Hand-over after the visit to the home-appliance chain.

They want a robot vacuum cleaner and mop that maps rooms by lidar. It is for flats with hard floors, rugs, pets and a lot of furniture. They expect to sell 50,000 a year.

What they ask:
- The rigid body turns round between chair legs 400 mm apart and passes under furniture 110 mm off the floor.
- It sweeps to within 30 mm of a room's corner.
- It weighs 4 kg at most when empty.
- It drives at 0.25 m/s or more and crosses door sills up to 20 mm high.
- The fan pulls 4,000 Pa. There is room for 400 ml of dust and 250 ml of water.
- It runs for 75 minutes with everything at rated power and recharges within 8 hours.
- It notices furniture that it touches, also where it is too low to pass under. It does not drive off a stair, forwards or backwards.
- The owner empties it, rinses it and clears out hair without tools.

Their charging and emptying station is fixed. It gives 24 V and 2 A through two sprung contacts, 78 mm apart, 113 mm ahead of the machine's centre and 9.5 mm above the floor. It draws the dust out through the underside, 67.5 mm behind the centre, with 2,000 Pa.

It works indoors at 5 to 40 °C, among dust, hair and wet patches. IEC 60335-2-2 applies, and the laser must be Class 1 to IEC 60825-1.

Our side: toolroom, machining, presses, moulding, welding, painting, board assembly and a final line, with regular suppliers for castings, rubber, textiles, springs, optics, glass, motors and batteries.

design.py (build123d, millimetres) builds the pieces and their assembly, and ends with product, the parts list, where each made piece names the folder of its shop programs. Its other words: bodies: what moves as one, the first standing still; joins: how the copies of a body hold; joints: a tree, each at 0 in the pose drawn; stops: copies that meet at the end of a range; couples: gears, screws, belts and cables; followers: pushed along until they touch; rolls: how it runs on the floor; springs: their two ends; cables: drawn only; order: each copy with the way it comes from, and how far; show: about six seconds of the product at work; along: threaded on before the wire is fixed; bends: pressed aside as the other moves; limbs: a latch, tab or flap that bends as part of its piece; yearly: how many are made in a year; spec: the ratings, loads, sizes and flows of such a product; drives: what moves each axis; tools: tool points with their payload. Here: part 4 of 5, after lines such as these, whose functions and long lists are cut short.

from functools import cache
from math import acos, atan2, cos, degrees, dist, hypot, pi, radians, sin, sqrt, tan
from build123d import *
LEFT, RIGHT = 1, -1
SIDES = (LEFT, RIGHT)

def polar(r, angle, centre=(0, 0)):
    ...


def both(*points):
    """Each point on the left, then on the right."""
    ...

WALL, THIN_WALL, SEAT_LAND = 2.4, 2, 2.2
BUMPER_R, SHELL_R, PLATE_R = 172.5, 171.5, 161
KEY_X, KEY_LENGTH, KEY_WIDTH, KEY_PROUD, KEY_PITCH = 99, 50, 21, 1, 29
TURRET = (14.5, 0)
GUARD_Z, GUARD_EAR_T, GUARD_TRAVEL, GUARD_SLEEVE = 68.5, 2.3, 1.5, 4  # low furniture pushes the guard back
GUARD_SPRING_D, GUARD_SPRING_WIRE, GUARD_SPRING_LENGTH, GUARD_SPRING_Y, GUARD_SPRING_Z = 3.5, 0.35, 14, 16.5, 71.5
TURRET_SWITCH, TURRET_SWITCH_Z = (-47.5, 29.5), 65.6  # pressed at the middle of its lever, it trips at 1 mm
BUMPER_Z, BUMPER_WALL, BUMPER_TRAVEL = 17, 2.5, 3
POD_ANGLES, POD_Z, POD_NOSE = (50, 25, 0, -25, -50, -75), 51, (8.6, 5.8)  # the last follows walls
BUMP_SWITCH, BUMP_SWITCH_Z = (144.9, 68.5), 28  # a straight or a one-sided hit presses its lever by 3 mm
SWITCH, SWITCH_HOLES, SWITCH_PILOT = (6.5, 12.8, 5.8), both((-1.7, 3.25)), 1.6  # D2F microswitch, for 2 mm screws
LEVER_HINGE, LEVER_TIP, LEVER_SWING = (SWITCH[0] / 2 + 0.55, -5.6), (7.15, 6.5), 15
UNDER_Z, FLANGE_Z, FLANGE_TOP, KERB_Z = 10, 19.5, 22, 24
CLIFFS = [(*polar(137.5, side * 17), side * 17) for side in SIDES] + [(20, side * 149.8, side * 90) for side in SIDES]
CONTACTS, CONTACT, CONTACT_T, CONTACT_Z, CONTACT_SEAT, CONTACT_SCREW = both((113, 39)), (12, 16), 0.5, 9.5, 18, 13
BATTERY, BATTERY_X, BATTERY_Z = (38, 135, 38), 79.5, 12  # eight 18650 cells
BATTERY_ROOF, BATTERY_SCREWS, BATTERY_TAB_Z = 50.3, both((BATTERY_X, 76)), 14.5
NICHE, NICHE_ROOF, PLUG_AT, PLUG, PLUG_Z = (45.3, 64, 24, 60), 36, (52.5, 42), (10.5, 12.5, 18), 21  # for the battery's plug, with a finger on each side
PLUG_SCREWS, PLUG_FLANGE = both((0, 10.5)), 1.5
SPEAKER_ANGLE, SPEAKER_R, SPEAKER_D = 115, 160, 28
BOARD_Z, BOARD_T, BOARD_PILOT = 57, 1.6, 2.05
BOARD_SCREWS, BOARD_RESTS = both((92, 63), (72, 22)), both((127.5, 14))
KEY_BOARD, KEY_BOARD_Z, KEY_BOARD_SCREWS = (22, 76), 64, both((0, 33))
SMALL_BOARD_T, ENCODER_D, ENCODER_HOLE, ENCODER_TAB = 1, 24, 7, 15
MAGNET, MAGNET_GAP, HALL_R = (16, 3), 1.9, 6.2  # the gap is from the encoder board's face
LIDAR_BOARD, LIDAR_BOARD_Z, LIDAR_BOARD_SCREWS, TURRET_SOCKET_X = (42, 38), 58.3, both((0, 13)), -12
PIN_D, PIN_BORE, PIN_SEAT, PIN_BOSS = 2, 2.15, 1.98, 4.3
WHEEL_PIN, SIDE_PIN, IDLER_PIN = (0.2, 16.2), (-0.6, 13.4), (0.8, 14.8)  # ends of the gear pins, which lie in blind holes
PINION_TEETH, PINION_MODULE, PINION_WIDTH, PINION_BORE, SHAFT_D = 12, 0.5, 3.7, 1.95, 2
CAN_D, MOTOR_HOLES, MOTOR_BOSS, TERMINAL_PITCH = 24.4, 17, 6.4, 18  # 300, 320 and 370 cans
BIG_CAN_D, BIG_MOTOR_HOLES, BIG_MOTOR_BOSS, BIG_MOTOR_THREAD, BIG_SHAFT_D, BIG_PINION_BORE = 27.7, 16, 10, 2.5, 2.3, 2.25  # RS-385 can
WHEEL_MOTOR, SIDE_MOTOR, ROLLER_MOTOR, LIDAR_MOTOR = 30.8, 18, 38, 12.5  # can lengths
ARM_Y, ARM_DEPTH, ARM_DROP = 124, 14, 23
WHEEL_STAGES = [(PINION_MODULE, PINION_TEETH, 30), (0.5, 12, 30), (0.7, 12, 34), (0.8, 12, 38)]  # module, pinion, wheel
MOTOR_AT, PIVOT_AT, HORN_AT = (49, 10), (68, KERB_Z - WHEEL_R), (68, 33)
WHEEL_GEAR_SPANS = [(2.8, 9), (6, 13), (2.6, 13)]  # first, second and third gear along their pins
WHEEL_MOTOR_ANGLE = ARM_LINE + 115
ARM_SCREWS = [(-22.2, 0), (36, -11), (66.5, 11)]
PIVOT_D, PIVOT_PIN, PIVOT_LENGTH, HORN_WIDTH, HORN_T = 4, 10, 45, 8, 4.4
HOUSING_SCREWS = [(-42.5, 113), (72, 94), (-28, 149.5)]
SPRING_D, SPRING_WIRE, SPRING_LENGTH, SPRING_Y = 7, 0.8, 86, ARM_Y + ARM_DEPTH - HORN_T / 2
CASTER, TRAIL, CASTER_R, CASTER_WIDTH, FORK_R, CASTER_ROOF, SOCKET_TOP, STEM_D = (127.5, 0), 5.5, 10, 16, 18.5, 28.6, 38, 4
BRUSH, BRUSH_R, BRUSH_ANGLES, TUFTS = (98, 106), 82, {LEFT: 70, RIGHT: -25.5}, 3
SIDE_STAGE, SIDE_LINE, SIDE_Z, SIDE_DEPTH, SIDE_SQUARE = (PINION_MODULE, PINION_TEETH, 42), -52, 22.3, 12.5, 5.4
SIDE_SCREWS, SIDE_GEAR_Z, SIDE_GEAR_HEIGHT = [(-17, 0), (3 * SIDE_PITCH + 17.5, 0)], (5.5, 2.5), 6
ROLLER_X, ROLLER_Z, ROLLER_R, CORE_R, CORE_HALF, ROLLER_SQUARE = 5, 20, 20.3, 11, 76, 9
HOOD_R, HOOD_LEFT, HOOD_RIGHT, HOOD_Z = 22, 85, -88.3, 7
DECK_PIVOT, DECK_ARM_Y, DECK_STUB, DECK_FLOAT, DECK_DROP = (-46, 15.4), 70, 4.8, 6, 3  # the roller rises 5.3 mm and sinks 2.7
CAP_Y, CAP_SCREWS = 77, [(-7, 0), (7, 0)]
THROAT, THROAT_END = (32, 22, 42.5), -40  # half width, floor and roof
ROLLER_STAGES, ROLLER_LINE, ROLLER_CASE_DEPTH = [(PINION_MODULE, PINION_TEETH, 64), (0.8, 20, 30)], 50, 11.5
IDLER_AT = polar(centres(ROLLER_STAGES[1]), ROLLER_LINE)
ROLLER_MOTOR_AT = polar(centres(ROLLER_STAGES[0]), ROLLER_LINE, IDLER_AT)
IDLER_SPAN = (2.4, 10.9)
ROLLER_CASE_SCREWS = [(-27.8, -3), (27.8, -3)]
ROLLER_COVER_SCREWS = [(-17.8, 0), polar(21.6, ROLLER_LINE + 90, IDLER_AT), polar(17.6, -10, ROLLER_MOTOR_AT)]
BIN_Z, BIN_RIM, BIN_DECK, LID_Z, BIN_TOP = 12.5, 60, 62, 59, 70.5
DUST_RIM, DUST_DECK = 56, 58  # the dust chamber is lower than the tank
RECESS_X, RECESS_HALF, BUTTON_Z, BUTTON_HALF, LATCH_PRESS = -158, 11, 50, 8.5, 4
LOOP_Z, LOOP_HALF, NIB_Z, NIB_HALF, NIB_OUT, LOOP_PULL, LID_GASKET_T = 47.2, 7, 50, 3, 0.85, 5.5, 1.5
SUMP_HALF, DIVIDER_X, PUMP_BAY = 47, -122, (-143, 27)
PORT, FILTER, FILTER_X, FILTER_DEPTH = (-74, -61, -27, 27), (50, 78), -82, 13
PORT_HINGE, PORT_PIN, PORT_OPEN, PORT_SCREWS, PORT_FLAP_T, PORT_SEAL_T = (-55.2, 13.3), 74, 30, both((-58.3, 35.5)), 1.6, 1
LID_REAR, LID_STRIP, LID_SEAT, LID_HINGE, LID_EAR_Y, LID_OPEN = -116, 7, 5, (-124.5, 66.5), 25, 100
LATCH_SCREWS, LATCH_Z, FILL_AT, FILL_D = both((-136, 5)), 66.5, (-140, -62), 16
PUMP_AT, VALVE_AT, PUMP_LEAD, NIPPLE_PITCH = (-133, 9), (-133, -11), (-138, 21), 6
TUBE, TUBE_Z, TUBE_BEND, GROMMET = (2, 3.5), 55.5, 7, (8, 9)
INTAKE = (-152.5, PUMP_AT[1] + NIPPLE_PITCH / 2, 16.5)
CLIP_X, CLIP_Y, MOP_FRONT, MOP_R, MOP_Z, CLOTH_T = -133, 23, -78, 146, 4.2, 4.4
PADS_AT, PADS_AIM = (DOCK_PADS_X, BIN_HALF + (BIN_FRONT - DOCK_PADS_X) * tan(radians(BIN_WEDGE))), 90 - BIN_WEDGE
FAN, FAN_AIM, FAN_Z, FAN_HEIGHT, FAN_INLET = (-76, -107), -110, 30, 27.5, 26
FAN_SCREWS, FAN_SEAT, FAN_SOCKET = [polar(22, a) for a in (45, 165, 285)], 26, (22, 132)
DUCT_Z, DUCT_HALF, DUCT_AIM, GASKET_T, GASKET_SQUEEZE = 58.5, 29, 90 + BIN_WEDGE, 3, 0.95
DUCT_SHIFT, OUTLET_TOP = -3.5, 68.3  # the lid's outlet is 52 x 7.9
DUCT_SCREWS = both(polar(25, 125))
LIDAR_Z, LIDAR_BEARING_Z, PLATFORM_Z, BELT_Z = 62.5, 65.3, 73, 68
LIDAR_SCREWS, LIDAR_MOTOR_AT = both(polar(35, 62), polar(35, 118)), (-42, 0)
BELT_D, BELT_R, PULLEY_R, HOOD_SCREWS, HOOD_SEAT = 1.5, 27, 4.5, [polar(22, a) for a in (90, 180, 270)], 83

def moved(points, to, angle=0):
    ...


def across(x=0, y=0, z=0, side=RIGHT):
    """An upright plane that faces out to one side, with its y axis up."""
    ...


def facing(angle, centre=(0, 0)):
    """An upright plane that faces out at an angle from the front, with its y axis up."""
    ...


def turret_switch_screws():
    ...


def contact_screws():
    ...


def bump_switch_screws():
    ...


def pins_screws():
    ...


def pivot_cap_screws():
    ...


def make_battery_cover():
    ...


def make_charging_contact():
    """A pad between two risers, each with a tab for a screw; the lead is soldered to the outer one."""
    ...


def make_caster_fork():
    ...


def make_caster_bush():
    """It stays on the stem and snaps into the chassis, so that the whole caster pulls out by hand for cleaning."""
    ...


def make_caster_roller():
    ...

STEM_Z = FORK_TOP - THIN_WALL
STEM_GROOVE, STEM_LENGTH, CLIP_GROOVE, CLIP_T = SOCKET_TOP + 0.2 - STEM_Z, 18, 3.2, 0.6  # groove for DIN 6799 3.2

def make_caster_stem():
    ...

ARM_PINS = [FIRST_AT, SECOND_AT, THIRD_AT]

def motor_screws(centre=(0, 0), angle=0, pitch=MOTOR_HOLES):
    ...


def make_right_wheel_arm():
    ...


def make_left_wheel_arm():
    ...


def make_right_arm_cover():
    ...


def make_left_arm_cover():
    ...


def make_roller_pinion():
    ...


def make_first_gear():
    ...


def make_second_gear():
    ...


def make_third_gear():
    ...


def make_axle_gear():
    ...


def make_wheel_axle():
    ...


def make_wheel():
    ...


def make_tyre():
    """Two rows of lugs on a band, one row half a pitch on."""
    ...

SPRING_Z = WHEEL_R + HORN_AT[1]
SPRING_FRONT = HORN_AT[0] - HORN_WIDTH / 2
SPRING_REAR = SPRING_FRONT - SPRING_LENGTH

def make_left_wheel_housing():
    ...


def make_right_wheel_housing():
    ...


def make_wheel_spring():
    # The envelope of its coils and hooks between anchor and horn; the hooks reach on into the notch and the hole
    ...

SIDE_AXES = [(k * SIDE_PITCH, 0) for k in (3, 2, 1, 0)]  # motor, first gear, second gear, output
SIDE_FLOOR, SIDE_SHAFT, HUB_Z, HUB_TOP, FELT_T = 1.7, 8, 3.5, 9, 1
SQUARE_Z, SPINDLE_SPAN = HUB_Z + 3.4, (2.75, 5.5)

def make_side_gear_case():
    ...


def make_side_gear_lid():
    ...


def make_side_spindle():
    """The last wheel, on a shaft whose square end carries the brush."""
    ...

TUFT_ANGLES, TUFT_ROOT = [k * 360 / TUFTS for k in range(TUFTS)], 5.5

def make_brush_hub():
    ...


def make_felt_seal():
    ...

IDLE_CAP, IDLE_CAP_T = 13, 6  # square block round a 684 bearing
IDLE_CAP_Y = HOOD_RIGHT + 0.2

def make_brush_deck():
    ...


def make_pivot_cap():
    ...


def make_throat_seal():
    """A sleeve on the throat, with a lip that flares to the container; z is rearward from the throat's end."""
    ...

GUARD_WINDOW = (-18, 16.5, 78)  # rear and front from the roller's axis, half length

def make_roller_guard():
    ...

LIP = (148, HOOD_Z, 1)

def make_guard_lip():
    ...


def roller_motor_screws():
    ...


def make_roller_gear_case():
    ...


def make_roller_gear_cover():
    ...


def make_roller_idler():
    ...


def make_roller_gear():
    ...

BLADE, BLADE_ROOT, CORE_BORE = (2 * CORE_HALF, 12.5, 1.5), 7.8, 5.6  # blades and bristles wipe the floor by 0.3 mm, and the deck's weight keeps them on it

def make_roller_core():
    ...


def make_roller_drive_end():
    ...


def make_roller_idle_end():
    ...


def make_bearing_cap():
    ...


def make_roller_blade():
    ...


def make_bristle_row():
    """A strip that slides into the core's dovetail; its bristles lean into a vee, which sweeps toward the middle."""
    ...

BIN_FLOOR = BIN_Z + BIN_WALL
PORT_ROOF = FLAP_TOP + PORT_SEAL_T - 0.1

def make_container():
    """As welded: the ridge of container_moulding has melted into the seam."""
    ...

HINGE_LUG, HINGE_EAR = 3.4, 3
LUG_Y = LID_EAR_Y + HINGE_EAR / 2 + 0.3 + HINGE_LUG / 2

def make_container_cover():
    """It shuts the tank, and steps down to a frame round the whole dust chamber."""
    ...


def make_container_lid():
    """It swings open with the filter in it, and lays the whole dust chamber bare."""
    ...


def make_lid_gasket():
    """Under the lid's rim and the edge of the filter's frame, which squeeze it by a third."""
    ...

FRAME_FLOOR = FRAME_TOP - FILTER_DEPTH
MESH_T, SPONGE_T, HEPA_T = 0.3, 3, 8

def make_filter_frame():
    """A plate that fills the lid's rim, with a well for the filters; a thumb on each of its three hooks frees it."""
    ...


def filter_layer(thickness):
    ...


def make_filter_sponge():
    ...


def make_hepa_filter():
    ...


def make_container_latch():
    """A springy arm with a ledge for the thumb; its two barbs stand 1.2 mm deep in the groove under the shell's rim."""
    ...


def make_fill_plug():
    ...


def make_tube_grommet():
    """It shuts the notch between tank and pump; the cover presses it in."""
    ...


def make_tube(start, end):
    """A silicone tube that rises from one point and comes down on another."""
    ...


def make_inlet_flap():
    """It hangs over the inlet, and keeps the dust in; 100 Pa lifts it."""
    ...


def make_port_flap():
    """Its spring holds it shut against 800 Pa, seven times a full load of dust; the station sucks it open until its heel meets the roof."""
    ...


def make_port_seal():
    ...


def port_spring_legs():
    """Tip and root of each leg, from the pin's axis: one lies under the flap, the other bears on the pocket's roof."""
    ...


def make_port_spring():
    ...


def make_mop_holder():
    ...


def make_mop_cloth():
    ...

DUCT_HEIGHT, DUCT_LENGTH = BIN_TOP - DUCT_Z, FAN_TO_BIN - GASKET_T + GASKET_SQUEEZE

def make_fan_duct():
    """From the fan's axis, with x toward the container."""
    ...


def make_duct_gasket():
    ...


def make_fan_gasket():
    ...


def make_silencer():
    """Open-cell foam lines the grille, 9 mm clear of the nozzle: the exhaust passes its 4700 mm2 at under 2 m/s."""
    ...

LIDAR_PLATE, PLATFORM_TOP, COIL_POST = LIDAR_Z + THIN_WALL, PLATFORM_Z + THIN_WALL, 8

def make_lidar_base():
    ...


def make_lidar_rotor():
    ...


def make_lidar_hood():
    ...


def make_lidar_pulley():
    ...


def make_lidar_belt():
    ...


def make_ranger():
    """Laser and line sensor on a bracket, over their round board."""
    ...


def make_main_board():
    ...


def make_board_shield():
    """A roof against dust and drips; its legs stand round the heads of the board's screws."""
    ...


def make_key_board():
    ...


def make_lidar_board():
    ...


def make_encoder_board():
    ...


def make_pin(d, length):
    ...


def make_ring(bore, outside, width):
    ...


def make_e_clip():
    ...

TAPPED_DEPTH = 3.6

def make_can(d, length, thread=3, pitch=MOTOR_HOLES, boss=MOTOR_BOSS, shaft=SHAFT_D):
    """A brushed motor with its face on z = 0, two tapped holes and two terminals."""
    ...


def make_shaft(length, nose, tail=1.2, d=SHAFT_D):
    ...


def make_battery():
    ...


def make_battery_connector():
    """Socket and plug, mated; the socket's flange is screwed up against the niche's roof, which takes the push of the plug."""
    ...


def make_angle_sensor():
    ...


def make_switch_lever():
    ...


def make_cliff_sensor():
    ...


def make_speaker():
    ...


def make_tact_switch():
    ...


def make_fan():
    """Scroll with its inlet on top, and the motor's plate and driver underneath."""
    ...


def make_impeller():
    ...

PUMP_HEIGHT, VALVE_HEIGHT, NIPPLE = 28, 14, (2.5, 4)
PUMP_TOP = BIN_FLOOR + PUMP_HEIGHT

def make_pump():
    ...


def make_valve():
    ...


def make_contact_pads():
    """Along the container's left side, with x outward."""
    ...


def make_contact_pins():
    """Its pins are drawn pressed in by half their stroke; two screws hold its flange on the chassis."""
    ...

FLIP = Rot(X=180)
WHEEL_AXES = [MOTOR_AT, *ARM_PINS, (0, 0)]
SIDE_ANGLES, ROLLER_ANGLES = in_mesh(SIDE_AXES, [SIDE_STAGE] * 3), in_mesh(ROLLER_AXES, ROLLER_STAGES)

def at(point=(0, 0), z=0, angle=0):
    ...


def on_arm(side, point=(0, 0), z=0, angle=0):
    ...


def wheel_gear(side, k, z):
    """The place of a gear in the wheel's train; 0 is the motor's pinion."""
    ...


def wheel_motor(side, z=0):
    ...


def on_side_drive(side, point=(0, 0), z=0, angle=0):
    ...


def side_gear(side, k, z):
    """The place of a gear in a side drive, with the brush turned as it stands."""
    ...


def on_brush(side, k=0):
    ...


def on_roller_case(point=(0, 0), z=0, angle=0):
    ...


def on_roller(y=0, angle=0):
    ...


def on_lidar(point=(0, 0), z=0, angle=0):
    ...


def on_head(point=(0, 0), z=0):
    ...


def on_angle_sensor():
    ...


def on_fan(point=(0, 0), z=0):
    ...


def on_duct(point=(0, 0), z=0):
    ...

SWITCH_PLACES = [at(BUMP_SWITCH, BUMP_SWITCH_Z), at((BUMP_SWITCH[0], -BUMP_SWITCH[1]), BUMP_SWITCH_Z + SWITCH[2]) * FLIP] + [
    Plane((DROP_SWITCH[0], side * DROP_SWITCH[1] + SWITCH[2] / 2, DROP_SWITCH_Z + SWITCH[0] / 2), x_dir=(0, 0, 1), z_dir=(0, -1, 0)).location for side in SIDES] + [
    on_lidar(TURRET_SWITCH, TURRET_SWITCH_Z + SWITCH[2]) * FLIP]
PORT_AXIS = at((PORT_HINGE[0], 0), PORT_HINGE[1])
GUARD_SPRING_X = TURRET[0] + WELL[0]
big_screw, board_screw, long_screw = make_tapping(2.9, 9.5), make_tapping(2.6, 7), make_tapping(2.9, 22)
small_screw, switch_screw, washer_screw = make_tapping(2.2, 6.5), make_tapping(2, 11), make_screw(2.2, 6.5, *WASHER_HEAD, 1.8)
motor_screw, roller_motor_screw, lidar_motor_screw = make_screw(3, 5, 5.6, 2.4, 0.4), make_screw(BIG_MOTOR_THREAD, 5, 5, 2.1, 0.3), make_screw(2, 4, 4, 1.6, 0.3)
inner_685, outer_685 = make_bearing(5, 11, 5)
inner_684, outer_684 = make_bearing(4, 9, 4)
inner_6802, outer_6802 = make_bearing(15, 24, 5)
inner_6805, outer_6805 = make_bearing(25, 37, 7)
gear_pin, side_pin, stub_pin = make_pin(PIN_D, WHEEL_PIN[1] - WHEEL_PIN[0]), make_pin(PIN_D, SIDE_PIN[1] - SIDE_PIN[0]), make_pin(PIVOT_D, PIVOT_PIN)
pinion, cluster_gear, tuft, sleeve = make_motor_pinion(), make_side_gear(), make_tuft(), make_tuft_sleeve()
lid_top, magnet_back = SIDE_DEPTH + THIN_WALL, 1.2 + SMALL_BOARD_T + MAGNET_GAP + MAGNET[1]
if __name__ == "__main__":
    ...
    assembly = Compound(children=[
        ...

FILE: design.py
        *[place * make_switch_lever() for place in SWITCH_PLACES],  # Switch lever
        *[at(p, BUMP_SWITCH_Z + SWITCH[2]) * switch_screw for p in bump_switch_screws()],  # Switch screw
        *[at(p, TURRET_SWITCH_Z + SWITCH[2]) * switch_screw for p in turret_switch_screws()],  # Switch screw

        at((BATTERY_X, 0), BATTERY_Z) * make_battery(),  # Battery-1
        at(PLUG_AT) * make_battery_connector(),  # Battery connector-1
        *[at(p, NICHE_ROOF - PLUG_FLANGE) * FLIP * small_screw for p in moved(PLUG_SCREWS, PLUG_AT)],  # Connector screw
        Location() * make_battery_cover(),  # Battery cover-1
        *[at(p, BATTERY_TAB_Z - THIN_WALL) * FLIP * big_screw for p in BATTERY_SCREWS],  # Battery screw
        *[at(p, CONTACT_Z) * make_charging_contact() for p in CONTACTS],  # Charging contact
        *[at(p, CONTACT_SEAT + CONTACT_T) * small_screw for p in contact_screws()],  # Contact screw
        *[at(c[:2], FLANGE_TOP, c[2]) * make_cliff_sensor() for c in CLIFFS],  # Cliff sensor
        *[at(c[:2], KERB_Z) * small_screw for c in CLIFFS],  # Sensor screw
        facing(SPEAKER_ANGLE).location * Pos(0, FLANGE_TOP + SPEAKER_D / 2, SPEAKER_R - 2.5) * make_speaker(),  # Speaker-1
        at(z=BOARD_Z) * make_main_board(),  # Main board-1
        *[at(p, BOARD_Z + BOARD_T) * board_screw for p in BOARD_SCREWS],  # Board screw
        Location() * make_board_shield(),  # Board shield-1
        at((KEY_X, 0), KEY_BOARD_Z) * make_key_board(),  # Key board-1
        *[at(p, KEY_BOARD_Z + BOARD_T) * make_tact_switch() for p in both((KEY_X, KEY_PITCH / 2))],  # Key switch
        *[at(p, KEY_BOARD_Z) * FLIP * small_screw for p in moved(KEY_BOARD_SCREWS, (KEY_X, 0))],  # Key board screw

        at(CASTER) * make_caster_fork(),  # Caster fork-1
        at(CASTER, STEM_Z) * make_caster_stem(),  # Caster stem-1
        at(CASTER) * make_caster_bush(),  # Caster bush-1
        at(CASTER, STEM_Z + STEM_GROOVE) * make_e_clip(),  # Caster clip-1
        across(CASTER[0] - TRAIL, 0, CASTER_R).location * make_caster_roller(),  # Caster roller-1
        across(CASTER[0] - TRAIL, 11, CASTER_R).location * make_pin(PIN_D, 22),  # Caster pin-1

        Location() * make_left_wheel_housing(),  # Left wheel housing-1
        Location() * make_right_wheel_housing(),  # Right wheel housing-1
        *[at(p, KERB_Z + WALL) * big_screw for p in both(*HOUSING_SCREWS)],  # Housing screw
        *[Plane.YZ.offset(SPRING_REAR).location * Pos(side * SPRING_Y, SPRING_Z) * make_wheel_spring() for side in SIDES],  # Wheel spring
        on_arm(LEFT) * make_left_wheel_arm(),  # Left wheel arm-1
        on_arm(RIGHT) * make_right_wheel_arm(),  # Right wheel arm-1
        on_arm(LEFT) * make_left_arm_cover(),  # Left arm cover-1
        on_arm(RIGHT) * make_right_arm_cover(),  # Right arm cover-1
        *[on_arm(side, p, ARM_DEPTH + THIN_WALL) * small_screw for side in SIDES for p in ARM_SCREWS],  # Arm screw
        *[on_arm(side, PIVOT_AT, z) * stub_pin for side in SIDES for z in (PIVOT_LENGTH / 2 - PIVOT_PIN, -PIVOT_LENGTH / 2)],  # Pivot pin
        *[wheel_motor(side) * make_can(CAN_D, WHEEL_MOTOR) for side in SIDES],  # Wheel motor
        *[wheel_motor(side) * make_shaft(WHEEL_MOTOR, 2.3 + PINION_WIDTH, magnet_back) for side in SIDES],  # Wheel motor shaft
        *[on_arm(side, p, THIN_WALL) * motor_screw for side in SIDES for p in motor_screws(MOTOR_AT, WHEEL_MOTOR_ANGLE)],  # Wheel motor screw
        *[wheel_motor(side, -WHEEL_MOTOR - 1.2) * FLIP * make_encoder_board() for side in SIDES],  # Encoder board
        *[wheel_motor(side, -WHEEL_MOTOR - magnet_back) * make_ring(SHAFT_D + 0.04, *MAGNET) for side in SIDES],  # Encoder magnet
        *[wheel_gear(side, 0, 2.3) * pinion for side in SIDES],  # Motor pinion
        *[wheel_gear(side, 1, WHEEL_GEAR_SPANS[0][0]) * make_first_gear() for side in SIDES],  # First gear
        *[wheel_gear(side, 2, WHEEL_GEAR_SPANS[1][0]) * make_second_gear() for side in SIDES],  # Second gear
        *[wheel_gear(side, 3, WHEEL_GEAR_SPANS[2][1]) * FLIP * make_third_gear() for side in SIDES],  # Third gear
        *[on_arm(side, p, WHEEL_PIN[0]) * gear_pin for side in SIDES for p in ARM_PINS],  # Wheel gear pin
        *[on_arm(side) * make_axle_gear() for side in SIDES],  # Axle gear
        *[on_arm(side) * make_wheel_axle() for side in SIDES],  # Wheel axle
        *[on_arm(side, z=-5) * inner_685 for side in SIDES],  # Wheel bearing inner
        *[on_arm(side, z=-5) * outer_685 for side in SIDES],  # Wheel bearing outer
        *[on_arm(side, z=11) * inner_684 for side in SIDES],  # Small bearing inner
        *[on_arm(side, z=11) * outer_684 for side in SIDES],  # Small bearing outer
        *[on_arm(side) * make_wheel() for side in SIDES],  # Wheel
        *[on_arm(side) * make_tyre() for side in SIDES],  # Tyre

        *[on_side_drive(side) * make_side_gear_case() for side in SIDES],  # Side gear case
        *[on_side_drive(side) * make_side_gear_lid() for side in SIDES],  # Side gear lid
        *[on_side_drive(side, p, lid_top) * long_screw for side in SIDES for p in SIDE_SCREWS],  # Side drive screw
        *[on_side_drive(side, SIDE_AXES[0], lid_top, 90) * FLIP * make_can(CAN_D, SIDE_MOTOR) for side in SIDES],  # Side motor
        *[on_side_drive(side, SIDE_AXES[0], lid_top) * FLIP * make_shaft(SIDE_MOTOR, 2.1 + PINION_WIDTH) for side in SIDES],  # Side motor shaft
        *[on_side_drive(side, p, SIDE_DEPTH) * FLIP * motor_screw for side in SIDES for p in motor_screws(SIDE_AXES[0], 90)],  # Side motor screw
        *[side_gear(side, 0, SIDE_DEPTH - 0.1 - PINION_WIDTH) * pinion for side in SIDES],  # Motor pinion
        *[side_gear(side, k, z + SIDE_GEAR_HEIGHT) * FLIP * cluster_gear for side in SIDES for k, z in enumerate(SIDE_GEAR_Z, 1)],  # Side gear
        *[on_side_drive(side, p, SIDE_PIN[0]) * side_pin for side in SIDES for p in SIDE_AXES[1:]],  # Side gear pin
        *[side_gear(side, 3, 0) * make_side_spindle() for side in SIDES],  # Side spindle
        *[at(p, HUB_TOP) * make_felt_seal() for p in both(BRUSH)],  # Felt seal
        *[on_brush(side) * make_brush_hub() for side in SIDES],  # Brush hub
        *[on_brush(side, k) * tuft for side in SIDES for k in range(TUFTS)],  # Tuft
        *[on_brush(side, k) * sleeve for side in SIDES for k in range(TUFTS)],  # Tuft sleeve
        *[at(p, SQUARE_Z - 1.4) * FLIP * small_screw for p in both(BRUSH)],  # Brush screw

        Location() * make_brush_deck(),  # Brush deck-1
        *[at(p, DECK_PIVOT[1]) * make_pivot_cap() for p in both((DECK_PIVOT[0], CAP_Y))],  # Pivot cap
        *[at(p, DECK_PIVOT[1] + THIN_WALL) * small_screw for p in pivot_cap_screws()],  # Pivot cap screw

        facing(180).location * Pos(0, (THROAT[1] + THROAT[2]) / 2, -THROAT_END) * make_throat_seal(),  # Throat seal-1
        Pos(ROLLER_X) * make_roller_guard(),  # Roller guard-1
        facing(0).location * Pos(0, HOOD_Z - LIP[1] / 2, ROLLER_X + GUARD_WINDOW[0]) * make_guard_lip(),  # Guard lip-1
        on_roller_case() * make_roller_gear_case(),  # Roller gear case-1
        on_roller_case() * make_roller_gear_cover(),  # Roller gear cover-1
        *[on_roller_case(p, THIN_WALL) * small_screw for p in ROLLER_CASE_SCREWS],  # Gear case screw
        *[on_roller_case(p, ROLLER_CASE_DEPTH + THIN_WALL) * small_screw for p in ROLLER_COVER_SCREWS],  # Gear cover screw
        on_roller_case(ROLLER_MOTOR_AT, 0, ROLLER_LINE + 90) * make_can(BIG_CAN_D, ROLLER_MOTOR, BIG_MOTOR_THREAD, BIG_MOTOR_HOLES, BIG_MOTOR_BOSS, BIG_SHAFT_D),  # Roller motor-1
        on_roller_case(ROLLER_MOTOR_AT) * make_shaft(ROLLER_MOTOR, 7.5 + PINION_WIDTH, d=BIG_SHAFT_D),  # Roller motor shaft-1
        *[on_roller_case(p, THIN_WALL) * roller_motor_screw for p in roller_motor_screws()],  # Roller motor screw
        on_roller_case(ROLLER_MOTOR_AT, 7.5, ROLLER_ANGLES[0]) * make_roller_pinion(),  # Roller pinion-1
        on_roller_case(IDLER_AT, IDLER_SPAN[1], ROLLER_ANGLES[1]) * FLIP * make_roller_idler(),  # Roller idler-1
        on_roller_case(IDLER_AT, IDLER_PIN[0]) * side_pin,  # Idler pin-1
        on_roller_case() * make_roller_gear(),  # Roller gear-1
        on_roller_case(z=-5) * inner_6802,  # Roller bearing inner-1
        on_roller_case(z=-5) * outer_6802,  # Roller bearing outer-1
        on_roller() * make_roller_core(),  # Roller core-1
        on_roller(CORE_HALF) * make_roller_drive_end(),  # Roller drive end-1
        on_roller(-CORE_HALF) * FLIP * make_roller_idle_end(),  # Roller idle end-1
        *[on_roller(0, a) * Plane((BLADE_ROOT + BLADE[1] / 2, -BLADE[2] / 2, 0), (0, 0, 1), (0, 1, 0)).location * make_roller_blade() for a in (0, 180)],  # Roller blade
        *[on_roller(0, a) * make_bristle_row() for a in (90, 270)],  # Bristle row
        on_roller(IDLE_CAP_Y + 1.5) * stub_pin,  # Roller pin-1
        on_roller(IDLE_CAP_Y + IDLE_CAP_T - 4) * inner_684,  # Small bearing inner
        on_roller(IDLE_CAP_Y + IDLE_CAP_T - 4) * outer_684,  # Small bearing outer
        on_roller(IDLE_CAP_Y) * make_bearing_cap(),  # Bearing cap-1

        on_fan(z=FAN_Z) * make_fan(),  # Fan-1
        on_fan(z=FAN_Z) * make_impeller(),  # Impeller-1
        *[on_fan(p, FAN_SEAT - WALL) * FLIP * big_screw for p in FAN_SCREWS],  # Fan screw
        on_fan(z=FAN_Z + FAN_HEIGHT) * make_fan_gasket(),  # Fan gasket-1
        on_duct() * make_fan_duct(),  # Fan duct-1
        *[on_duct(p, THIN_WALL) * small_screw for p in DUCT_SCREWS],  # Duct screw
        on_duct() * facing(0).location * Pos(DUCT_SHIFT, -DUCT_Z, DUCT_LENGTH) * make_duct_gasket(),  # Duct gasket-1
        at(z=FLANGE_TOP) * make_silencer(),  # Silencer-1

        Location() * make_container(),  # Container-1
        Location() * make_container_cover(),  # Container cover-1
        Location() * make_container_lid(),  # Container lid-1
        *[across(LID_HINGE[0], side * (LUG_Y + HINGE_LUG / 2 - 8), LID_HINGE[1], side).location * make_pin(PIN_D, 8) for side in SIDES],  # Lid pin
        at(z=DUST_DECK) * make_lid_gasket(),  # Lid gasket-1
        Location() * make_container_latch(),  # Container latch-1
        *[at(p, LATCH_Z + THIN_WALL) * small_screw for p in LATCH_SCREWS],  # Latch screw
        Location() * make_filter_frame(),  # Filter frame-1
        at((FILTER_X, 0), FRAME_FLOOR + 1.3) * filter_layer(MESH_T),  # Filter mesh-1
        at((FILTER_X, 0), FRAME_FLOOR + 1.3 + MESH_T) * make_filter_sponge(),  # Filter sponge-1
        at((FILTER_X, 0), FRAME_FLOOR + 1.3 + MESH_T + SPONGE_T) * make_hepa_filter(),  # HEPA filter-1
        at(FILL_AT, BIN_DECK) * make_fill_plug(),  # Fill plug-1
        Location() * make_inlet_flap(),  # Inlet flap-1
        Location() * make_port_flap(),  # Port flap-1
        at(z=PORT_ROOF - PORT_SEAL_T) * make_port_seal(),  # Port seal-1
        PORT_AXIS * make_port_spring(),  # Port spring-1
        across(PORT_HINGE[0], PORT_PIN / 2, PORT_HINGE[1]).location * make_pin(PIN_D, PORT_PIN),  # Port pin-1
        *[at(p, PORT_HINGE[1] - PIN_D / 2) * FLIP * washer_screw for p in PORT_SCREWS],  # Port screw
        at(PUMP_AT, BIN_FLOOR) * make_pump(),  # Water pump-1
        at(VALVE_AT, BIN_FLOOR) * make_valve(),  # Water valve-1
        Location() * make_tube((PUMP_AT[0], INTAKE[1], PUMP_TOP), INTAKE),  # Suction tube-1
        Location() * make_tube((PUMP_AT[0], INTAKE[1] - NIPPLE_PITCH, PUMP_TOP), (*VALVE_AT, BIN_FLOOR + VALVE_HEIGHT - NIPPLE[1])),  # Delivery tube-1
        facing(180, (PUMP_BAY[0] + 1.9, INTAKE[1])).location * Pos(0, BIN_RIM - GROMMET[1] / 2) * make_tube_grommet(),  # Tube grommet-1
        at(PADS_AT, DUST_DECK, PADS_AIM) * make_contact_pads(),  # Contact pads-1
        at(PADS_AT, DUST_DECK, PADS_AIM) * make_contact_pins(),  # Contact pins-1
        *[at(p, DUCT_Z - 1 + PLUG_FLANGE) * small_screw for p in pins_screws()],  # Connector screw
        Location() * make_mop_holder(),  # Mop holder-1
        at(z=MOP_Z - CLOTH_T) * make_mop_cloth(),  # Mop cloth-1

        on_lidar() * make_lidar_base(),  # Lidar base-1
        *[on_lidar(p, LIDAR_PLATE) * small_screw for p in LIDAR_SCREWS],  # Lidar screw
        on_lidar(LIDAR_MOTOR_AT, LIDAR_Z) * make_can(CAN_D, LIDAR_MOTOR, 2),  # Lidar motor-1
        on_lidar(LIDAR_MOTOR_AT, LIDAR_Z) * make_shaft(LIDAR_MOTOR, BELT_Z + 2 - LIDAR_Z),  # Lidar motor shaft-1
        *[on_lidar(p, LIDAR_PLATE) * lidar_motor_screw for p in motor_screws(LIDAR_MOTOR_AT)],  # Lidar motor screw
        on_lidar(LIDAR_MOTOR_AT) * make_lidar_pulley(),  # Lidar pulley-1
        on_lidar(z=BELT_Z) * make_lidar_belt(),  # Lidar belt-1
        on_lidar(z=LIDAR_BEARING_Z) * inner_6805,  # Lidar bearing inner-1
        on_lidar(z=LIDAR_BEARING_Z) * outer_6805,  # Lidar bearing outer-1
        on_lidar(z=LIDAR_PLATE) * make_ring(COIL_POST + 0.05, 12, 6.5),  # Sending coil-1
        on_lidar(z=PLATFORM_Z - 7) * make_ring(17.5, 20.9, 7),  # Receiving coil-1
        on_head() * make_lidar_rotor(),  # Lidar rotor-1
        on_head(z=PLATFORM_TOP) * make_ranger(),  # Ranger-1
        on_angle_sensor() * make_angle_sensor(),  # Angle sensor-1
        on_head() * make_lidar_hood(),  # Lidar hood-1
        *[on_head(p, HOOD_SEAT + 1.5) * small_screw for p in HOOD_SCREWS],  # Hood screw
        on_lidar(z=LIDAR_BOARD_Z) * FLIP * make_lidar_board(),  # Lidar board-1
        *[on_lidar(p, LIDAR_BOARD_Z - SMALL_BOARD_T) * FLIP * small_screw for p in LIDAR_BOARD_SCREWS],  # Lidar board screw
    ])


# ---------------------------------------------------------------- the product

UP, DOWN, FRONT, REAR = [0, 0, 1], [0, 0, -1], [1, 0, 0], [-1, 0, 0]
WHITE, GREY, BLACK, ORANGE, SMOKE, NATURAL = "white plastic", "light grey plastic", "black plastic", "#f2580c plastic", "#4a5058 plastic", "#ece6d6 plastic"
POM, NYLON, EPDM = "acetal (POM)", "PA6-GF30", "rubber EPDM"
HANDS = [(LEFT, "left", 1), (RIGHT, "right", 2)]


def made(material, finish, *names, **more):
    return {n: {"folder": n.lower().replace(" ", "_"), "material": material, "finish": finish, **more} for n in names}


def standard(name, *names):
    return {n: {"bought": name} for n in names}


def unit(name, finish, material, grams, **more):
    return {"bought": name, "finish": finish, "material": material, "grams": grams, **more}


def motor(piece, name, grams, thread=3, pitch=0.5, apart=MOTOR_HOLES):
    tapped = [{"male": False, "d": thread, "pitch": pitch, "from": [*p, 0], "to": [*p, -TAPPED_DEPTH]} for p in motor_screws(pitch=apart)]
    return {piece: unit(name, "zinc steel", "steel", round(0.985 * grams, 1), threads=tapped), f"{piece} shaft": unit(name, "steel", "steel", round(0.015 * grams, 1))}


def named(piece, *numbers):
    return [f"{piece}-{n}" for n in numbers]


def first(piece, count):
    return named(piece, *range(1, count + 1))


def share(piece, count, n):
    """The copies that belong to the n-th module, which has count of them."""
    return named(piece, *range(count * (n - 1) + 1, count * n + 1))


def put(copy, way=None, travel=30, **more):
    return {"put": [copy] if isinstance(copy, str) else copy, **({"from": way, "travel": travel} if way else {}), **more}


def spot(place):
    return [round(v, 3) for v in place.position]


def hinge(name, on, place, axis, **more):
    return {"name": name, "type": "hinge", "on": on, "moves": name, "at": spot(place), "axis": axis, **more}


def geared(follows, drive, stage, between):
    return {"follows": follows, "drive": drive, "ratio": -stage[2] / stage[1], "between": between}


MICROSWITCH = "subminiature microswitch with hinged lever, D2F size, trips at 1.8 mm of 3 mm, 30 V 0.1 A"
WASHER_SCREW = unit("washer-head tapping screw 2.2 x 6.5", "zinc steel", "steel", 0.5, threads=[{"male": True, "d": 2.2, "pitch": -0.9, "from": [0, 0, 0], "to": [0, 0, -6.5]}])
BLOWER = "brushless DC motor with blower and driver, 14.8 V 28 W, 4000 Pa at 30000 rpm"
pieces = {
    **made("PC-ABS V0", WHITE, "Chassis", "Battery cover", "Board shield"),
    **made("PC-ABS", WHITE, "Upper shell", "Top plate", "Turret guard", "Bumper", "Keeper strip"),
    **made("ABS", GREY, "Left wheel housing", "Right wheel housing", "Brush deck", "Roller guard", "Wheel", "Mop holder"),
    **made("ABS", BLACK, "Fan duct", "Filter frame"),
    **made("ABS", SMOKE, "Container cover", "Container lid", "Port flap"),
    **made("ABS", SMOKE, "Container", set=True),  # the cover's weld melts its ridge down
    **made("ABS", ORANGE, "Lidar base", "Lidar rotor", "Lidar hood", "Roller core", "Roller drive end", "Roller idle end"),
    **made("PC", "#151515 plastic", "Bumper window"),
    **made(NYLON, "dark grey plastic", "Left wheel arm", "Right wheel arm", "Left arm cover", "Right arm cover"),
    **made("PA6", BLACK, "Caster fork", "Brush hub", "Side gear case", "Side gear lid", "Roller gear case", "Roller gear cover"),
    **made(POM, NATURAL, "First gear", "Second gear", "Third gear", "Axle gear", "Side gear", "Side spindle", "Roller idler", "Roller gear", "Lidar pulley"),
    **made(POM, BLACK, "Caster roller", "Caster bush", "Pivot cap", "Bearing cap"),
    **made(POM, ORANGE, "Container latch"),
    **made("TPE", "black rubber", "Tyre"),
    **made(EPDM, "black rubber", "Buffer strip", "Throat seal", "Guard lip", "Roller blade", "Inlet flap"),
    **made("silicone", WHITE, "Keypad"),
    **made("silicone", "black rubber", "Fill plug", "Tube grommet"),
    **made("foam", "black foam", "Duct gasket", "Fan gasket", "Lid gasket", "Silencer", "Filter sponge"),
    **made("felt", "grey felt", "Felt seal", "Port seal"),
    **made("felt", "#7d93a8 felt", "Mop cloth"),  # non-woven microfibre
    **made("aluminium 5052-H32", "aluminium", "Turret cap"),
    **made("stainless spring steel 301", "stainless steel", "Bumper leaf", flexible=True),
    **made("brass C260", "nickel", "Charging contact"),
    **made("brass C360", "brass", "Motor pinion", "Roller pinion"),
    **made("cold-heading steel C10C", "zinc steel", "Wheel axle", "Caster stem"),
    **made("stainless steel 304", "stainless steel", "Wheel spring", "Turret spring", "Port spring"),
    **made("FR4", "green", "Main board", "Key board", "Encoder board", "Lidar board"),
    **standard("TAPPING 2.9x9.5", "Shell screw", "Battery screw", "Housing screw", "Fan screw"),
    **standard("TAPPING 2.6x7", "Board screw"),
    **standard("TAPPING 2.9x22", "Side drive screw"),
    **standard("TAPPING 2.2x6.5", "Connector screw", "Keeper screw", "Leaf screw", "Contact screw", "Sensor screw", "Key board screw", "Arm screw", "Brush screw",
               "Pivot cap screw", "Gear case screw", "Gear cover screw", "Duct screw", "Latch screw", "Lidar screw", "Hood screw", "Lidar board screw"),
    **standard("TAPPING 2x11", "Switch screw"), "Turret screw": WASHER_SCREW, "Port screw": WASHER_SCREW,
    **standard("ISO7045 M3x5", "Wheel motor screw", "Side motor screw"), **standard("ISO7045 M2.5x5", "Roller motor screw"),  # set with thread locker
    **standard("ISO7045 M2x4", "Lidar motor screw"),  # set with thread locker
    **standard("ISO2338 2x14", "Side gear pin", "Idler pin"), **standard("ISO2338 2x16", "Wheel gear pin"),
    "Lid pin": unit("knurled pin 2 x 8", "stainless steel", "stainless steel", 0.2), "Caster pin": unit("knurled pin 2 x 22", "stainless steel", "stainless steel", 0.5),
    "Roller pin": unit("half-knurled pin 4 x 10", "stainless steel", "stainless steel", 1), "Port pin": unit("straight pin 2 x 74", "stainless steel", "stainless steel", 1.8),
    **standard("ISO2338 4x10", "Pivot pin"), **standard("DIN6799 3.2", "Caster clip"),
    **standard("BEARING 685", "Wheel bearing inner", "Wheel bearing outer"), **standard("BEARING 684", "Small bearing inner", "Small bearing outer"),
    **standard("BEARING 6802", "Roller bearing inner", "Roller bearing outer"), **standard("BEARING 6805", "Lidar bearing inner", "Lidar bearing outer"),
    **motor("Wheel motor", "DC motor 370, 14.8 V 2.5 W, 4.5 mN m at 4900 rpm, knurled shaft", 52),
    **motor("Side motor", "DC motor 320, 12 V 0.7 W, 1 mN m at 6400 rpm, knurled shaft", 28),
    **motor("Roller motor", "DC motor 385, 14.8 V 9 W, 8.5 mN m at 10000 rpm, knurled shaft", 72, BIG_MOTOR_THREAD, 0.45, BIG_MOTOR_HOLES),
    **motor("Lidar motor", "DC motor 300, 5 V 0.2 W, 0.6 mN m at 2000 rpm, knurled shaft", 21, 2, 0.4),
    "Fan": unit(BLOWER, BLACK, "ABS", 125), "Impeller": unit(BLOWER, GREY, "PC", 40),
    "Microswitch": unit(MICROSWITCH, BLACK, "PBT", 0.5), "Switch lever": unit(MICROSWITCH, "stainless steel", "stainless steel", 0.1),
    "Battery": unit("Li-ion battery pack 4S2P 18650, 14.8 V 6000 mAh, with protection board and thermistor", "#1f5fd0 plastic", "cells", 395),
    "Battery connector": unit("latched 3-pole wire-to-wire connector with panel flange, 10 A", WHITE, "PA6", 3),
    "Angle sensor": unit("reflective optical sensor 3.4 x 2.7 x 1.5, 5 V 10 mA", BLACK, "PC", 0.05),
    "Encoder magnet": unit("ring magnet 16 x 2 x 3, 8 poles on its face", "dark grey", "ferrite", 2.3),
    "Infrared pod": unit("infrared obstacle and dock sensor module, 3.3 V 20 mA", BLACK, "PC", 2),
    "Cliff sensor": unit("infrared cliff sensor module, 3.3 V 20 mA", BLACK, "PC", 2),
    "Speaker": unit("speaker 28 mm, 8 ohm 1 W", "black", "steel", 6),
    "Key switch": unit("tact switch 6 x 6 x 5, 32 V 50 mA", BLACK, "PBT", 0.3),
    "Ranger": unit("triangulation range sensor module, 785 nm Class 1, 5 V 0.6 W, with infrared data link", BLACK, "PC", 16),
    "Sending coil": unit("wireless power coil 12 x 6.5, 10 uH", "copper", "copper", 3),
    "Receiving coil": unit("wireless power coil 21 x 7, 10 uH", "copper", "copper", 4),
    "Lidar belt": unit("round belt 56 x 1.5", "black rubber", "rubber", 0.4),  # stretched by 8 %
    "Tuft": unit("nylon bristle bundle", "#ff6a08 plastic", "nylon bristles", 0.6, flexible=True),
    "Tuft sleeve": unit("soft polyurethane tube 3 x 5, 8.5 long", "black rubber", "TPE", 0.1),
    "Bristle row": unit("nylon bristle strip", BLACK, "nylon bristles", 3, flexible=True),
    "Filter mesh": unit("nylon filter mesh", GREY, "fabric", 0.4),
    "HEPA filter": unit("pleated HEPA filter 47 x 75 x 8", WHITE, "paper", 5),
    "Water pump": unit("micro diaphragm water pump 5 V 0.5 W", WHITE, "POM", 13),
    "Water valve": unit("one-way valve for 2 mm bore tube, opens at 5 kPa", WHITE, "ABS", 0.5),
    "Suction tube": unit("silicone tube 2 x 3.5, 66 long", WHITE, "silicone", 0.5), "Delivery tube": unit("silicone tube 2 x 3.5, 55 long", WHITE, "silicone", 0.4),
    "Contact pads": unit("2-pole contact pad block 2 A", BLACK, "PBT", 1),
    "Contact pins": unit("2-pole spring pin connector with flange, 2 A, 1.5 mm stroke", BLACK, "PBT", 1.5),
}

bodies = {
    "frame": ["Chassis-1"],
    "bumper": ["Bumper-1", "Bumper window-1", "Buffer strip-1", "Keeper strip-1", *first("Keeper screw", 6), *first("Infrared pod", 6)],
    "turret": ["Turret guard-1", "Turret cap-1"],
    "caster": ["Caster fork-1", "Caster stem-1", "Caster clip-1", "Caster pin-1"],
    "caster roller": ["Caster roller-1"],
    "deck": ["Brush deck-1", "Throat seal-1", "Roller guard-1", "Guard lip-1", "Roller gear case-1", "Roller gear cover-1", *first("Gear case screw", 2),
             *first("Gear cover screw", 3), "Roller motor-1", *first("Roller motor screw", 2), "Idler pin-1", "Roller bearing outer-1", "Small bearing outer-3", "Bearing cap-1"],
    "roller": ["Roller core-1", "Roller drive end-1", "Roller idle end-1", *first("Roller blade", 2), *first("Bristle row", 2), "Roller pin-1", "Roller gear-1",
               "Roller bearing inner-1", "Small bearing inner-3"],
    "roller idler": ["Roller idler-1"],
    "roller rotor": ["Roller motor shaft-1", "Roller pinion-1"],
    "fan": ["Impeller-1"],
    "lidar": ["Lidar rotor-1", "Lidar hood-1", "Ranger-1", "Angle sensor-1", "Receiving coil-1", "Lidar bearing inner-1", *first("Hood screw", 3)],
    "lidar pulley": ["Lidar pulley-1", "Lidar motor shaft-1"],
    "container": ["Container-1", "Container cover-1", *first("Lid pin", 2), "Container latch-1", *first("Latch screw", 2), "Fill plug-1", "Inlet flap-1",
                  "Port seal-1", "Port pin-1", "Port spring-1", *first("Port screw", 2), "Water pump-1", "Water valve-1", "Suction tube-1", "Delivery tube-1", "Tube grommet-1",
                  "Lid gasket-1", "Contact pads-1", "Mop holder-1", "Mop cloth-1"],
    "port flap": ["Port flap-1"],
    "lid": ["Container lid-1", "Filter frame-1", "Filter mesh-1", "Filter sponge-1", "HEPA filter-1"],
}

joins = [
    ["Top plate-1", "Upper shell-1", "snap"], ["Turret cap-1", "Turret guard-1", "glue"], ["Bumper window-1", "Bumper-1", "glue"], ["Buffer strip-1", "Bumper-1", "glue"],
    *[[pod, "Bumper-1", "glue"] for pod in first("Infrared pod", 6)],
    *[[part, "Chassis-1", "glue"] for part in ("Speaker-1", "Silencer-1", "Microswitch-3", "Microswitch-4")],
    *[[switch, "Key board-1", "solder"] for switch in first("Key switch", 2)],
    ["Caster stem-1", "Caster fork-1", "press"], ["Caster pin-1", "Caster fork-1", "press"], ["Caster bush-1", "Chassis-1", "snap"],
    ["Throat seal-1", "Brush deck-1", "glue"], ["Roller guard-1", "Brush deck-1", "snap"], ["Guard lip-1", "Roller guard-1", "glue"],
    ["Idler pin-1", "Roller gear cover-1", "press"], ["Roller bearing outer-1", "Roller gear case-1", "glue"], ["Roller gear-1", "Roller bearing inner-1", "press"],
    ["Roller pinion-1", "Roller motor shaft-1", "press"], ["Small bearing outer-3", "Bearing cap-1", "press"],
    ["Roller pin-1", "Roller idle end-1", "press"], ["Roller pin-1", "Small bearing inner-3", "press"],
    *[[part, "Roller core-1", "glue"] for part in ("Roller drive end-1", "Roller idle end-1", *first("Roller blade", 2))],
    ["Duct gasket-1", "Fan duct-1", "glue"], ["Fan gasket-1", "Fan-1", "glue"],
    ["Container cover-1", "Container-1", "weld"],  # ultrasonic, on the ridge along the rim and the inner walls
    *[[pin, "Container cover-1", "press"] for pin in first("Lid pin", 2)],
    ["Fill plug-1", "Container cover-1", "press"], ["Contact pads-1", "Container cover-1", "glue"], ["Lid gasket-1", "Container cover-1", "glue"],
    ["Port seal-1", "Container-1", "glue"], ["Inlet flap-1", "Container-1", "glue"],  # the flap along its top only, where the cover's rib then clamps it
    ["Suction tube-1", "Water pump-1", "press"], ["Delivery tube-1", "Water pump-1", "press"], ["Delivery tube-1", "Water valve-1", "press"],  # over barbs
    ["Tube grommet-1", "Suction tube-1", "press"],
    ["Water pump-1", "Container-1", "glue"], ["Water valve-1", "Container-1", "glue"], ["Mop holder-1", "Container-1", "snap"],
    ["Mop cloth-1", "Mop holder-1", "glue"],  # hook tape is glued on, and the cloth peels off it for washing
    ["Filter frame-1", "Container lid-1", "snap"], ["Filter mesh-1", "Filter frame-1", "glue"], ["HEPA filter-1", "Filter frame-1", "press"],
    ["Lidar bearing outer-1", "Lidar base-1", "glue"], ["Lidar rotor-1", "Lidar bearing inner-1", "glue"], ["Lidar pulley-1", "Lidar motor shaft-1", "press"],
    ["Sending coil-1", "Lidar base-1", "glue"], ["Receiving coil-1", "Lidar rotor-1", "glue"], ["Ranger-1", "Lidar rotor-1", "glue"], ["Angle sensor-1", "Lidar rotor-1", "glue"],
]

ACROSS, LIFTING, BIN_TRAVEL = [0, 1, 0], [0, -1, 0], 130
joints = [
    {"name": "bumper", "type": "slide", "on": "frame", "moves": "bumper", "at": [BUMPER_R, 0, POD_Z], "axis": REAR, "range": [0, BUMPER_TRAVEL]},
    {"name": "turret", "type": "slide", "on": "frame", "moves": "turret", "at": [*TURRET, GUARD_Z], "axis": REAR, "range": [0, GUARD_TRAVEL]},
    hinge("caster", "frame", at(CASTER, CASTER_ROOF), UP),
    hinge("caster roller", "caster", at((CASTER[0] - TRAIL, 0), CASTER_R), ACROSS),
    hinge("deck", "frame", at((DECK_PIVOT[0], 0), DECK_PIVOT[1]), LIFTING, range=[-DECK_DROP, DECK_FLOAT], lifted=True, holds_by="load"),  # it rides on the floor
    hinge("roller", "deck", on_roller(), ACROSS),
    hinge("roller idler", "deck", on_roller_case(IDLER_AT, 6), ACROSS),
    hinge("roller rotor", "deck", on_roller_case(ROLLER_MOTOR_AT), ACROSS),
    hinge("fan", "frame", on_fan(z=FAN_Z), DOWN),
    hinge("lidar", "frame", on_lidar(z=BELT_Z), UP),
    hinge("lidar pulley", "frame", on_lidar(LIDAR_MOTOR_AT, BELT_Z), UP),
    {"name": "container", "type": "slide", "on": "frame", "moves": "container", "at": [FILTER_X, 0, BIN_Z], "axis": REAR, "range": [0, BIN_TRAVEL], "comes_out": True, "after": {"latch": LATCH_PRESS}},
    hinge("lid", "container", at((LID_HINGE[0], 0), LID_HINGE[1]), LIFTING, range=[0, LID_OPEN], after={"latch": LATCH_PRESS, "container": BIN_TRAVEL, "lid loop": LOOP_PULL}),
    hinge("port flap", "container", PORT_AXIS, LIFTING, range=[0, PORT_OPEN]),
]
stops = [
    {"joint": "bumper", "at": 0, "between": ["Keeper strip-1", "Chassis-1"]}, {"joint": "bumper", "at": BUMPER_TRAVEL, "between": ["Bumper-1", "Chassis-1"]},
    *[{"joint": "turret", "at": end, "between": ["Turret guard-1", "Upper shell-1"]} for end in (0, GUARD_TRAVEL)],
    {"joint": "port flap", "at": 0, "between": ["Port flap-1", "Port seal-1"]}, {"joint": "port flap", "at": PORT_OPEN, "between": ["Port flap-1", "Container-1"]},
    {"joint": "deck", "at": -DECK_DROP, "between": ["Brush deck-1", "Chassis-1"]}, {"joint": "deck", "at": DECK_FLOAT, "between": ["Brush deck-1", "Upper shell-1"]},
    {"joint": "container", "at": 0, "between": ["Container-1", "Chassis-1"]},
    *[{"joint": "lid", "at": end, "between": ["Container lid-1", "Container cover-1"]} for end in (0, LID_OPEN)],
]
couples = [
    geared("roller idler", "roller", ROLLER_STAGES[1], ["Roller idler-1", "Roller gear-1"]),
    geared("roller rotor", "roller idler", ROLLER_STAGES[0], ["Roller pinion-1", "Roller idler-1"]),
    {"follows": "lidar pulley", "drive": "lidar", "between": ["Lidar pulley-1", "Lidar rotor-1"], "belt": "Lidar belt-1"},
]
drives = [
    {"joint": "roller", "by": ["Roller motor-1", "Roller motor shaft-1"], "rated": 0.06, "peak": 0.3, "speed": 7500},
    {"joint": "lidar", "by": ["Lidar motor-1", "Lidar motor shaft-1"], "rated": 0.003, "peak": 0.01, "speed": 2000},
    {"joint": "fan", "by": ["Fan-1", "Impeller-1"], "rated": 0.007, "peak": 0.014, "speed": 180000},
]
(flap_tip, _), (roof_tip, _) = port_spring_legs()
springs = [{"copy": "Port spring-1", "from": ["container", spot(PORT_AXIS * Pos(roof_tip))], "to": ["port flap", spot(PORT_AXIS * Pos(flap_tip))]}]
followers, modules = [], []

# Bump, drop and turret switches: a spring inside each returns its lever
PRESSED = [("left bump", "Bumper-1"), ("right bump", "Bumper-1"), ("left drop", "Wheel motor-1"), ("right drop", "Wheel motor-2"), ("turret", "Turret guard-1")]
for k, (place, (name, pressed_by)) in enumerate(zip(SWITCH_PLACES, PRESSED), 1):
    lever = f"{name} lever"
    bodies[lever] = [f"Switch lever-{k}"]
    joints.append(hinge(lever, "frame", place * at(LEVER_HINGE, SWITCH[2] / 2), [round(v) for v in Plane(place).z_dir], range=[0, LEVER_SWING]))
    followers.append({"joint": lever, "between": [f"Switch lever-{k}", pressed_by], "toward": -1})

for side, hand, n in HANDS:
    out, inward = [0, side, 0], [0, -side, 0]
    arm, cover, housing = (f"{hand.title()} {name}-1" for name in ("wheel arm", "arm cover", "wheel housing"))
    suspension, wheel, brush = f"{hand} arm", f"{hand} wheel", f"{hand} brush"

    # Wheel module
    train = [f"{hand} wheel rotor", f"{hand} first gear", f"{hand} second gear", f"{hand} third gear", wheel]
    gears = [f"{name}-{n}" for name in ("Motor pinion", "First gear", "Second gear", "Third gear", "Axle gear")]
    can, shaft, axle, pins = f"Wheel motor-{n}", f"Wheel motor shaft-{n}", f"Wheel axle-{n}", share("Wheel gear pin", 3, n)
    pivots = share("Pivot pin", 2, n)
    main_bearing, small_bearing = ([f"{size} bearing {ring}-{n}" for ring in ("inner", "outer")] for size in ("Wheel", "Small"))
    bodies[suspension] = [arm, cover, can, *pivots, f"Encoder board-{n}", main_bearing[1], small_bearing[1], *pins, *share("Arm screw", 3, n), *share("Wheel motor screw", 2, n)]
    bodies.update({body: [gear] for body, gear in zip(train, gears)})
    bodies[train[0]] += [shaft, f"Encoder magnet-{n}"]
    bodies[wheel] += [f"Wheel-{n}", f"Tyre-{n}", axle, main_bearing[0], small_bearing[0]]
    joins += [[part, arm, "press"] for part in (*pins, *pivots, main_bearing[1])]
    joins += [[axle, part, "press"] for part in (f"Wheel-{n}", gears[4], main_bearing[0], small_bearing[0])]
    joins += [[small_bearing[1], cover, "press"], [gears[0], shaft, "press"], [f"Encoder magnet-{n}", shaft, "glue"],
              [f"Encoder board-{n}", can, "solder"], [f"Tyre-{n}", f"Wheel-{n}", "overmould"]]
    # Its spring gives 5 to 9 N at the wheel; the robot's weight, 12 N there, keeps it up as a "load"
    joints.append(hinge(suspension, "frame", on_arm(side, PIVOT_AT), LIFTING, range=[0, ARM_DROP], lifted=True, holds_by="load"))
    joints += [hinge(body, suspension, on_arm(side, axis, 6), ACROSS) for body, axis in zip(train, WHEEL_AXES)]
    stops += [{"joint": suspension, "at": end, "between": [arm, housing]} for end in (0, ARM_DROP)]
    couples += [geared(train[k], train[k + 1], WHEEL_STAGES[k], gears[k:k + 2]) for k in (3, 2, 1, 0)]
    drives.append({"joint": wheel, "by": [can, shaft], "rated": 0.2, "peak": 0.9, "speed": 520})
    springs.append({"copy": f"Wheel spring-{n}", "from": ["frame", [SPRING_REAR, side * SPRING_Y, SPRING_Z]], "to": [suspension, [SPRING_FRONT, side * SPRING_Y, SPRING_Z]]})
    modules += [
        {"group": f"{hand} motor", "steps": [put([can, shaft]), put(f"Encoder board-{n}", inward), put(f"Encoder magnet-{n}", inward)]},
        {"group": f"{hand} cover", "steps": [put(cover), put(small_bearing, inward)]},
        {"group": f"{hand} tyred wheel", "steps": [put(f"Wheel-{n}"), put(f"Tyre-{n}", inward), put(axle, inward, 40)]},
        {"group": f"{hand} wheel module", "steps": [
            put(arm), put(main_bearing, inward), put(pins, out), put(pivots[0], out), put(pivots[1], inward), put(f"@{hand} motor", inward), put(share("Wheel motor screw", 2, n), out),
            put(gears[0], out), put(gears[1], out), put(gears[2], out), put(f"@{hand} tyred wheel", inward, 40), put(gears[4], out), put(gears[3], out),
            put(f"@{hand} cover", out), put(share("Arm screw", 3, n), out)]},
    ]

    ends = [[GUARD_SPRING_X + x, side * GUARD_SPRING_Y, GUARD_SPRING_Z] for x in (0, GUARD_SPRING_LENGTH)]
    springs.append({"copy": f"Turret spring-{n}", "from": ["frame", ends[0]], "to": ["turret", ends[1]]})

    # Side brush and its drive
    train = [f"{hand} brush rotor", f"{hand} brush first gear", f"{hand} brush second gear", brush]
    gears = [f"Motor pinion-{n + 2}", *share("Side gear", 2, n), f"Side spindle-{n}"]
    can, shaft, hub, pins, tufts = f"Side motor-{n}", f"Side motor shaft-{n}", f"Brush hub-{n}", share("Side gear pin", 3, n), share("Tuft", TUFTS, n)
    case, lid, sleeves = f"Side gear case-{n}", f"Side gear lid-{n}", share("Tuft sleeve", TUFTS, n)
    bodies.update({body: [gear] for body, gear in zip(train, gears)})
    bodies[train[0]].append(shaft)
    bodies[brush] += [hub, f"Brush screw-{n}", *tufts, *sleeves]
    joins += [[pins[0], case, "press"], [pins[1], case, "press"], [pins[2], lid, "press"], [gears[0], shaft, "press"], [f"Felt seal-{n}", case, "glue"]]
    joins += [[part, hub, "glue"] for part in (*tufts, *sleeves)]
    joints += [hinge(body, "frame", on_side_drive(side, axis, 5), [0, 0, -side]) for body, axis in zip(train, SIDE_AXES)]
    couples += [geared(train[k], train[k + 1], SIDE_STAGE, gears[k:k + 2]) for k in (2, 1, 0)]
    drives.append({"joint": brush, "by": [can, shaft], "rated": 0.03, "peak": 0.12, "speed": 900})
    modules += [
        {"group": f"{hand} side lid", "steps": [put(lid), put(pins[2], DOWN), put([can, shaft], UP), put(share("Side motor screw", 2, n), DOWN), put(gears[0], DOWN)]},
        {"group": f"{hand} side drive", "steps": [put(case), put(pins[:2], UP), put(gears[3], UP), put(gears[2], UP), put(gears[1], UP), put(f"@{hand} side lid", UP)]},
        {"group": f"{hand} side brush", "steps": [put(hub), *[put(part, [*polar(1, BRUSH_ANGLES[side] + a), 0], 20) for a, *arm in zip(TUFT_ANGLES, sleeves, tufts) for part in arm]]},
    ]

TO_LEFT, TO_RIGHT = [0, 1, 0], [0, -1, 0]
modules += [
    {"group": "caster", "steps": [put("Caster fork-1"), put("Caster stem-1", DOWN), put("Caster roller-1", DOWN), put("Caster pin-1", TO_LEFT),
                                  put("Caster bush-1", UP), put("Caster clip-1", REAR, 8)]},
    {"group": "idle cap", "steps": [put("Bearing cap-1"), put(["Small bearing inner-3", "Small bearing outer-3"], TO_LEFT)]},
    {"group": "roller", "steps": [
        put("Roller core-1"), put("Roller blade-1", REAR), put("Roller blade-2", FRONT), put(first("Bristle row", 2), TO_LEFT, 2 * CORE_HALF + 5),
        put("Roller drive end-1", TO_LEFT), put("Roller idle end-1", TO_RIGHT), put("Roller pin-1", TO_RIGHT), put("@idle cap", TO_RIGHT)]},
    {"group": "gear cover", "steps": [put("Roller gear cover-1"), put("Idler pin-1", TO_RIGHT)]},
    {"group": "roller drive", "steps": [
        put("Roller gear case-1"), put(["Roller bearing inner-1", "Roller bearing outer-1"], TO_RIGHT),
        put(["Roller motor-1", "Roller motor shaft-1"], TO_RIGHT), put(first("Roller motor screw", 2), TO_LEFT), put("Roller gear-1", TO_LEFT),
        put("Roller idler-1", TO_LEFT), put("Roller pinion-1", TO_LEFT), put("@gear cover", TO_LEFT), put(first("Gear cover screw", 3), TO_LEFT)]},
    {"group": "guard", "steps": [put("Roller guard-1"), put("Guard lip-1", FRONT, 5)]},
    {"group": "deck", "steps": [
        put("Brush deck-1"), put("Throat seal-1", REAR), put("@roller", DOWN, 50), put("@roller drive", TO_LEFT, 50), put(first("Gear case screw", 2), TO_LEFT), put("@guard", DOWN)]},

    {"group": "duct", "steps": [put("Fan duct-1"), put("Duct gasket-1", [*polar(1, DUCT_AIM), 0])]},
    {"group": "keys", "steps": [put("Key board-1"), put(first("Key switch", 2), UP)]},
    {"group": "shell", "steps": [put("Upper shell-1"), put("@keys", DOWN, 50), put(first("Key board screw", 2), DOWN)]},
    {"group": "lidar head", "steps": [put("Lidar rotor-1"), put("Receiving coil-1", DOWN), put("Angle sensor-1", UP), put("Ranger-1", UP), put("Lidar hood-1", UP), put(first("Hood screw", 3), UP)]},
    {"group": "lidar", "steps": [
        put("Lidar base-1"), put(["Lidar bearing inner-1", "Lidar bearing outer-1"], UP), put("Sending coil-1", UP), put(["Lidar motor-1", "Lidar motor shaft-1"], DOWN),
        put(first("Lidar motor screw", 2), UP), put("Lidar pulley-1", UP), put("@lidar head", UP), put("Lidar belt-1", in_place="wound"),  # stretched over the head and the pulley
        put("Lidar board-1", DOWN), put(first("Lidar board screw", 2), DOWN)]},
    {"group": "bumper", "steps": [
        put("Bumper-1"), put("Bumper window-1", FRONT, 40), put("Buffer strip-1", FRONT, 40),
        *[put(f"Infrared pod-{k}", [*polar(-1, a), 0]) for k, a in enumerate(POD_ANGLES, 1)]]},
    {"group": "intake", "steps": [put("Suction tube-1"), put("Tube grommet-1", along="Suction tube-1")]},
    {"group": "port", "steps": [put("Port flap-1"), put("Port spring-1", DOWN), put("Port pin-1", TO_LEFT, PORT_PIN + 5)]},
    {"group": "filter", "steps": [put("Filter frame-1"), put("Filter mesh-1", UP), put("Filter sponge-1", UP), put("HEPA filter-1", UP)]},
    {"group": "lid", "steps": [put("Container lid-1"), put("@filter", DOWN)]},
    {"group": "container", "steps": [
        put("Container-1"), put("Water pump-1", UP, 60), put("Water valve-1", UP, 60), put("@intake", UP, 50), put("Delivery tube-1", UP, 50),
        put("Inlet flap-1", UP, 40), put("Container cover-1", UP), put("Port seal-1", DOWN), put("@port", DOWN), put(first("Port screw", 2), DOWN), put("Lid gasket-1", UP),
        put("Contact pads-1", UP), put("Container latch-1", UP), put(first("Latch screw", 2), UP), put("Fill plug-1", UP), put("@lid", UP),
        put("Lid pin-1", TO_LEFT, 10), put("Lid pin-2", TO_RIGHT, 10)]},
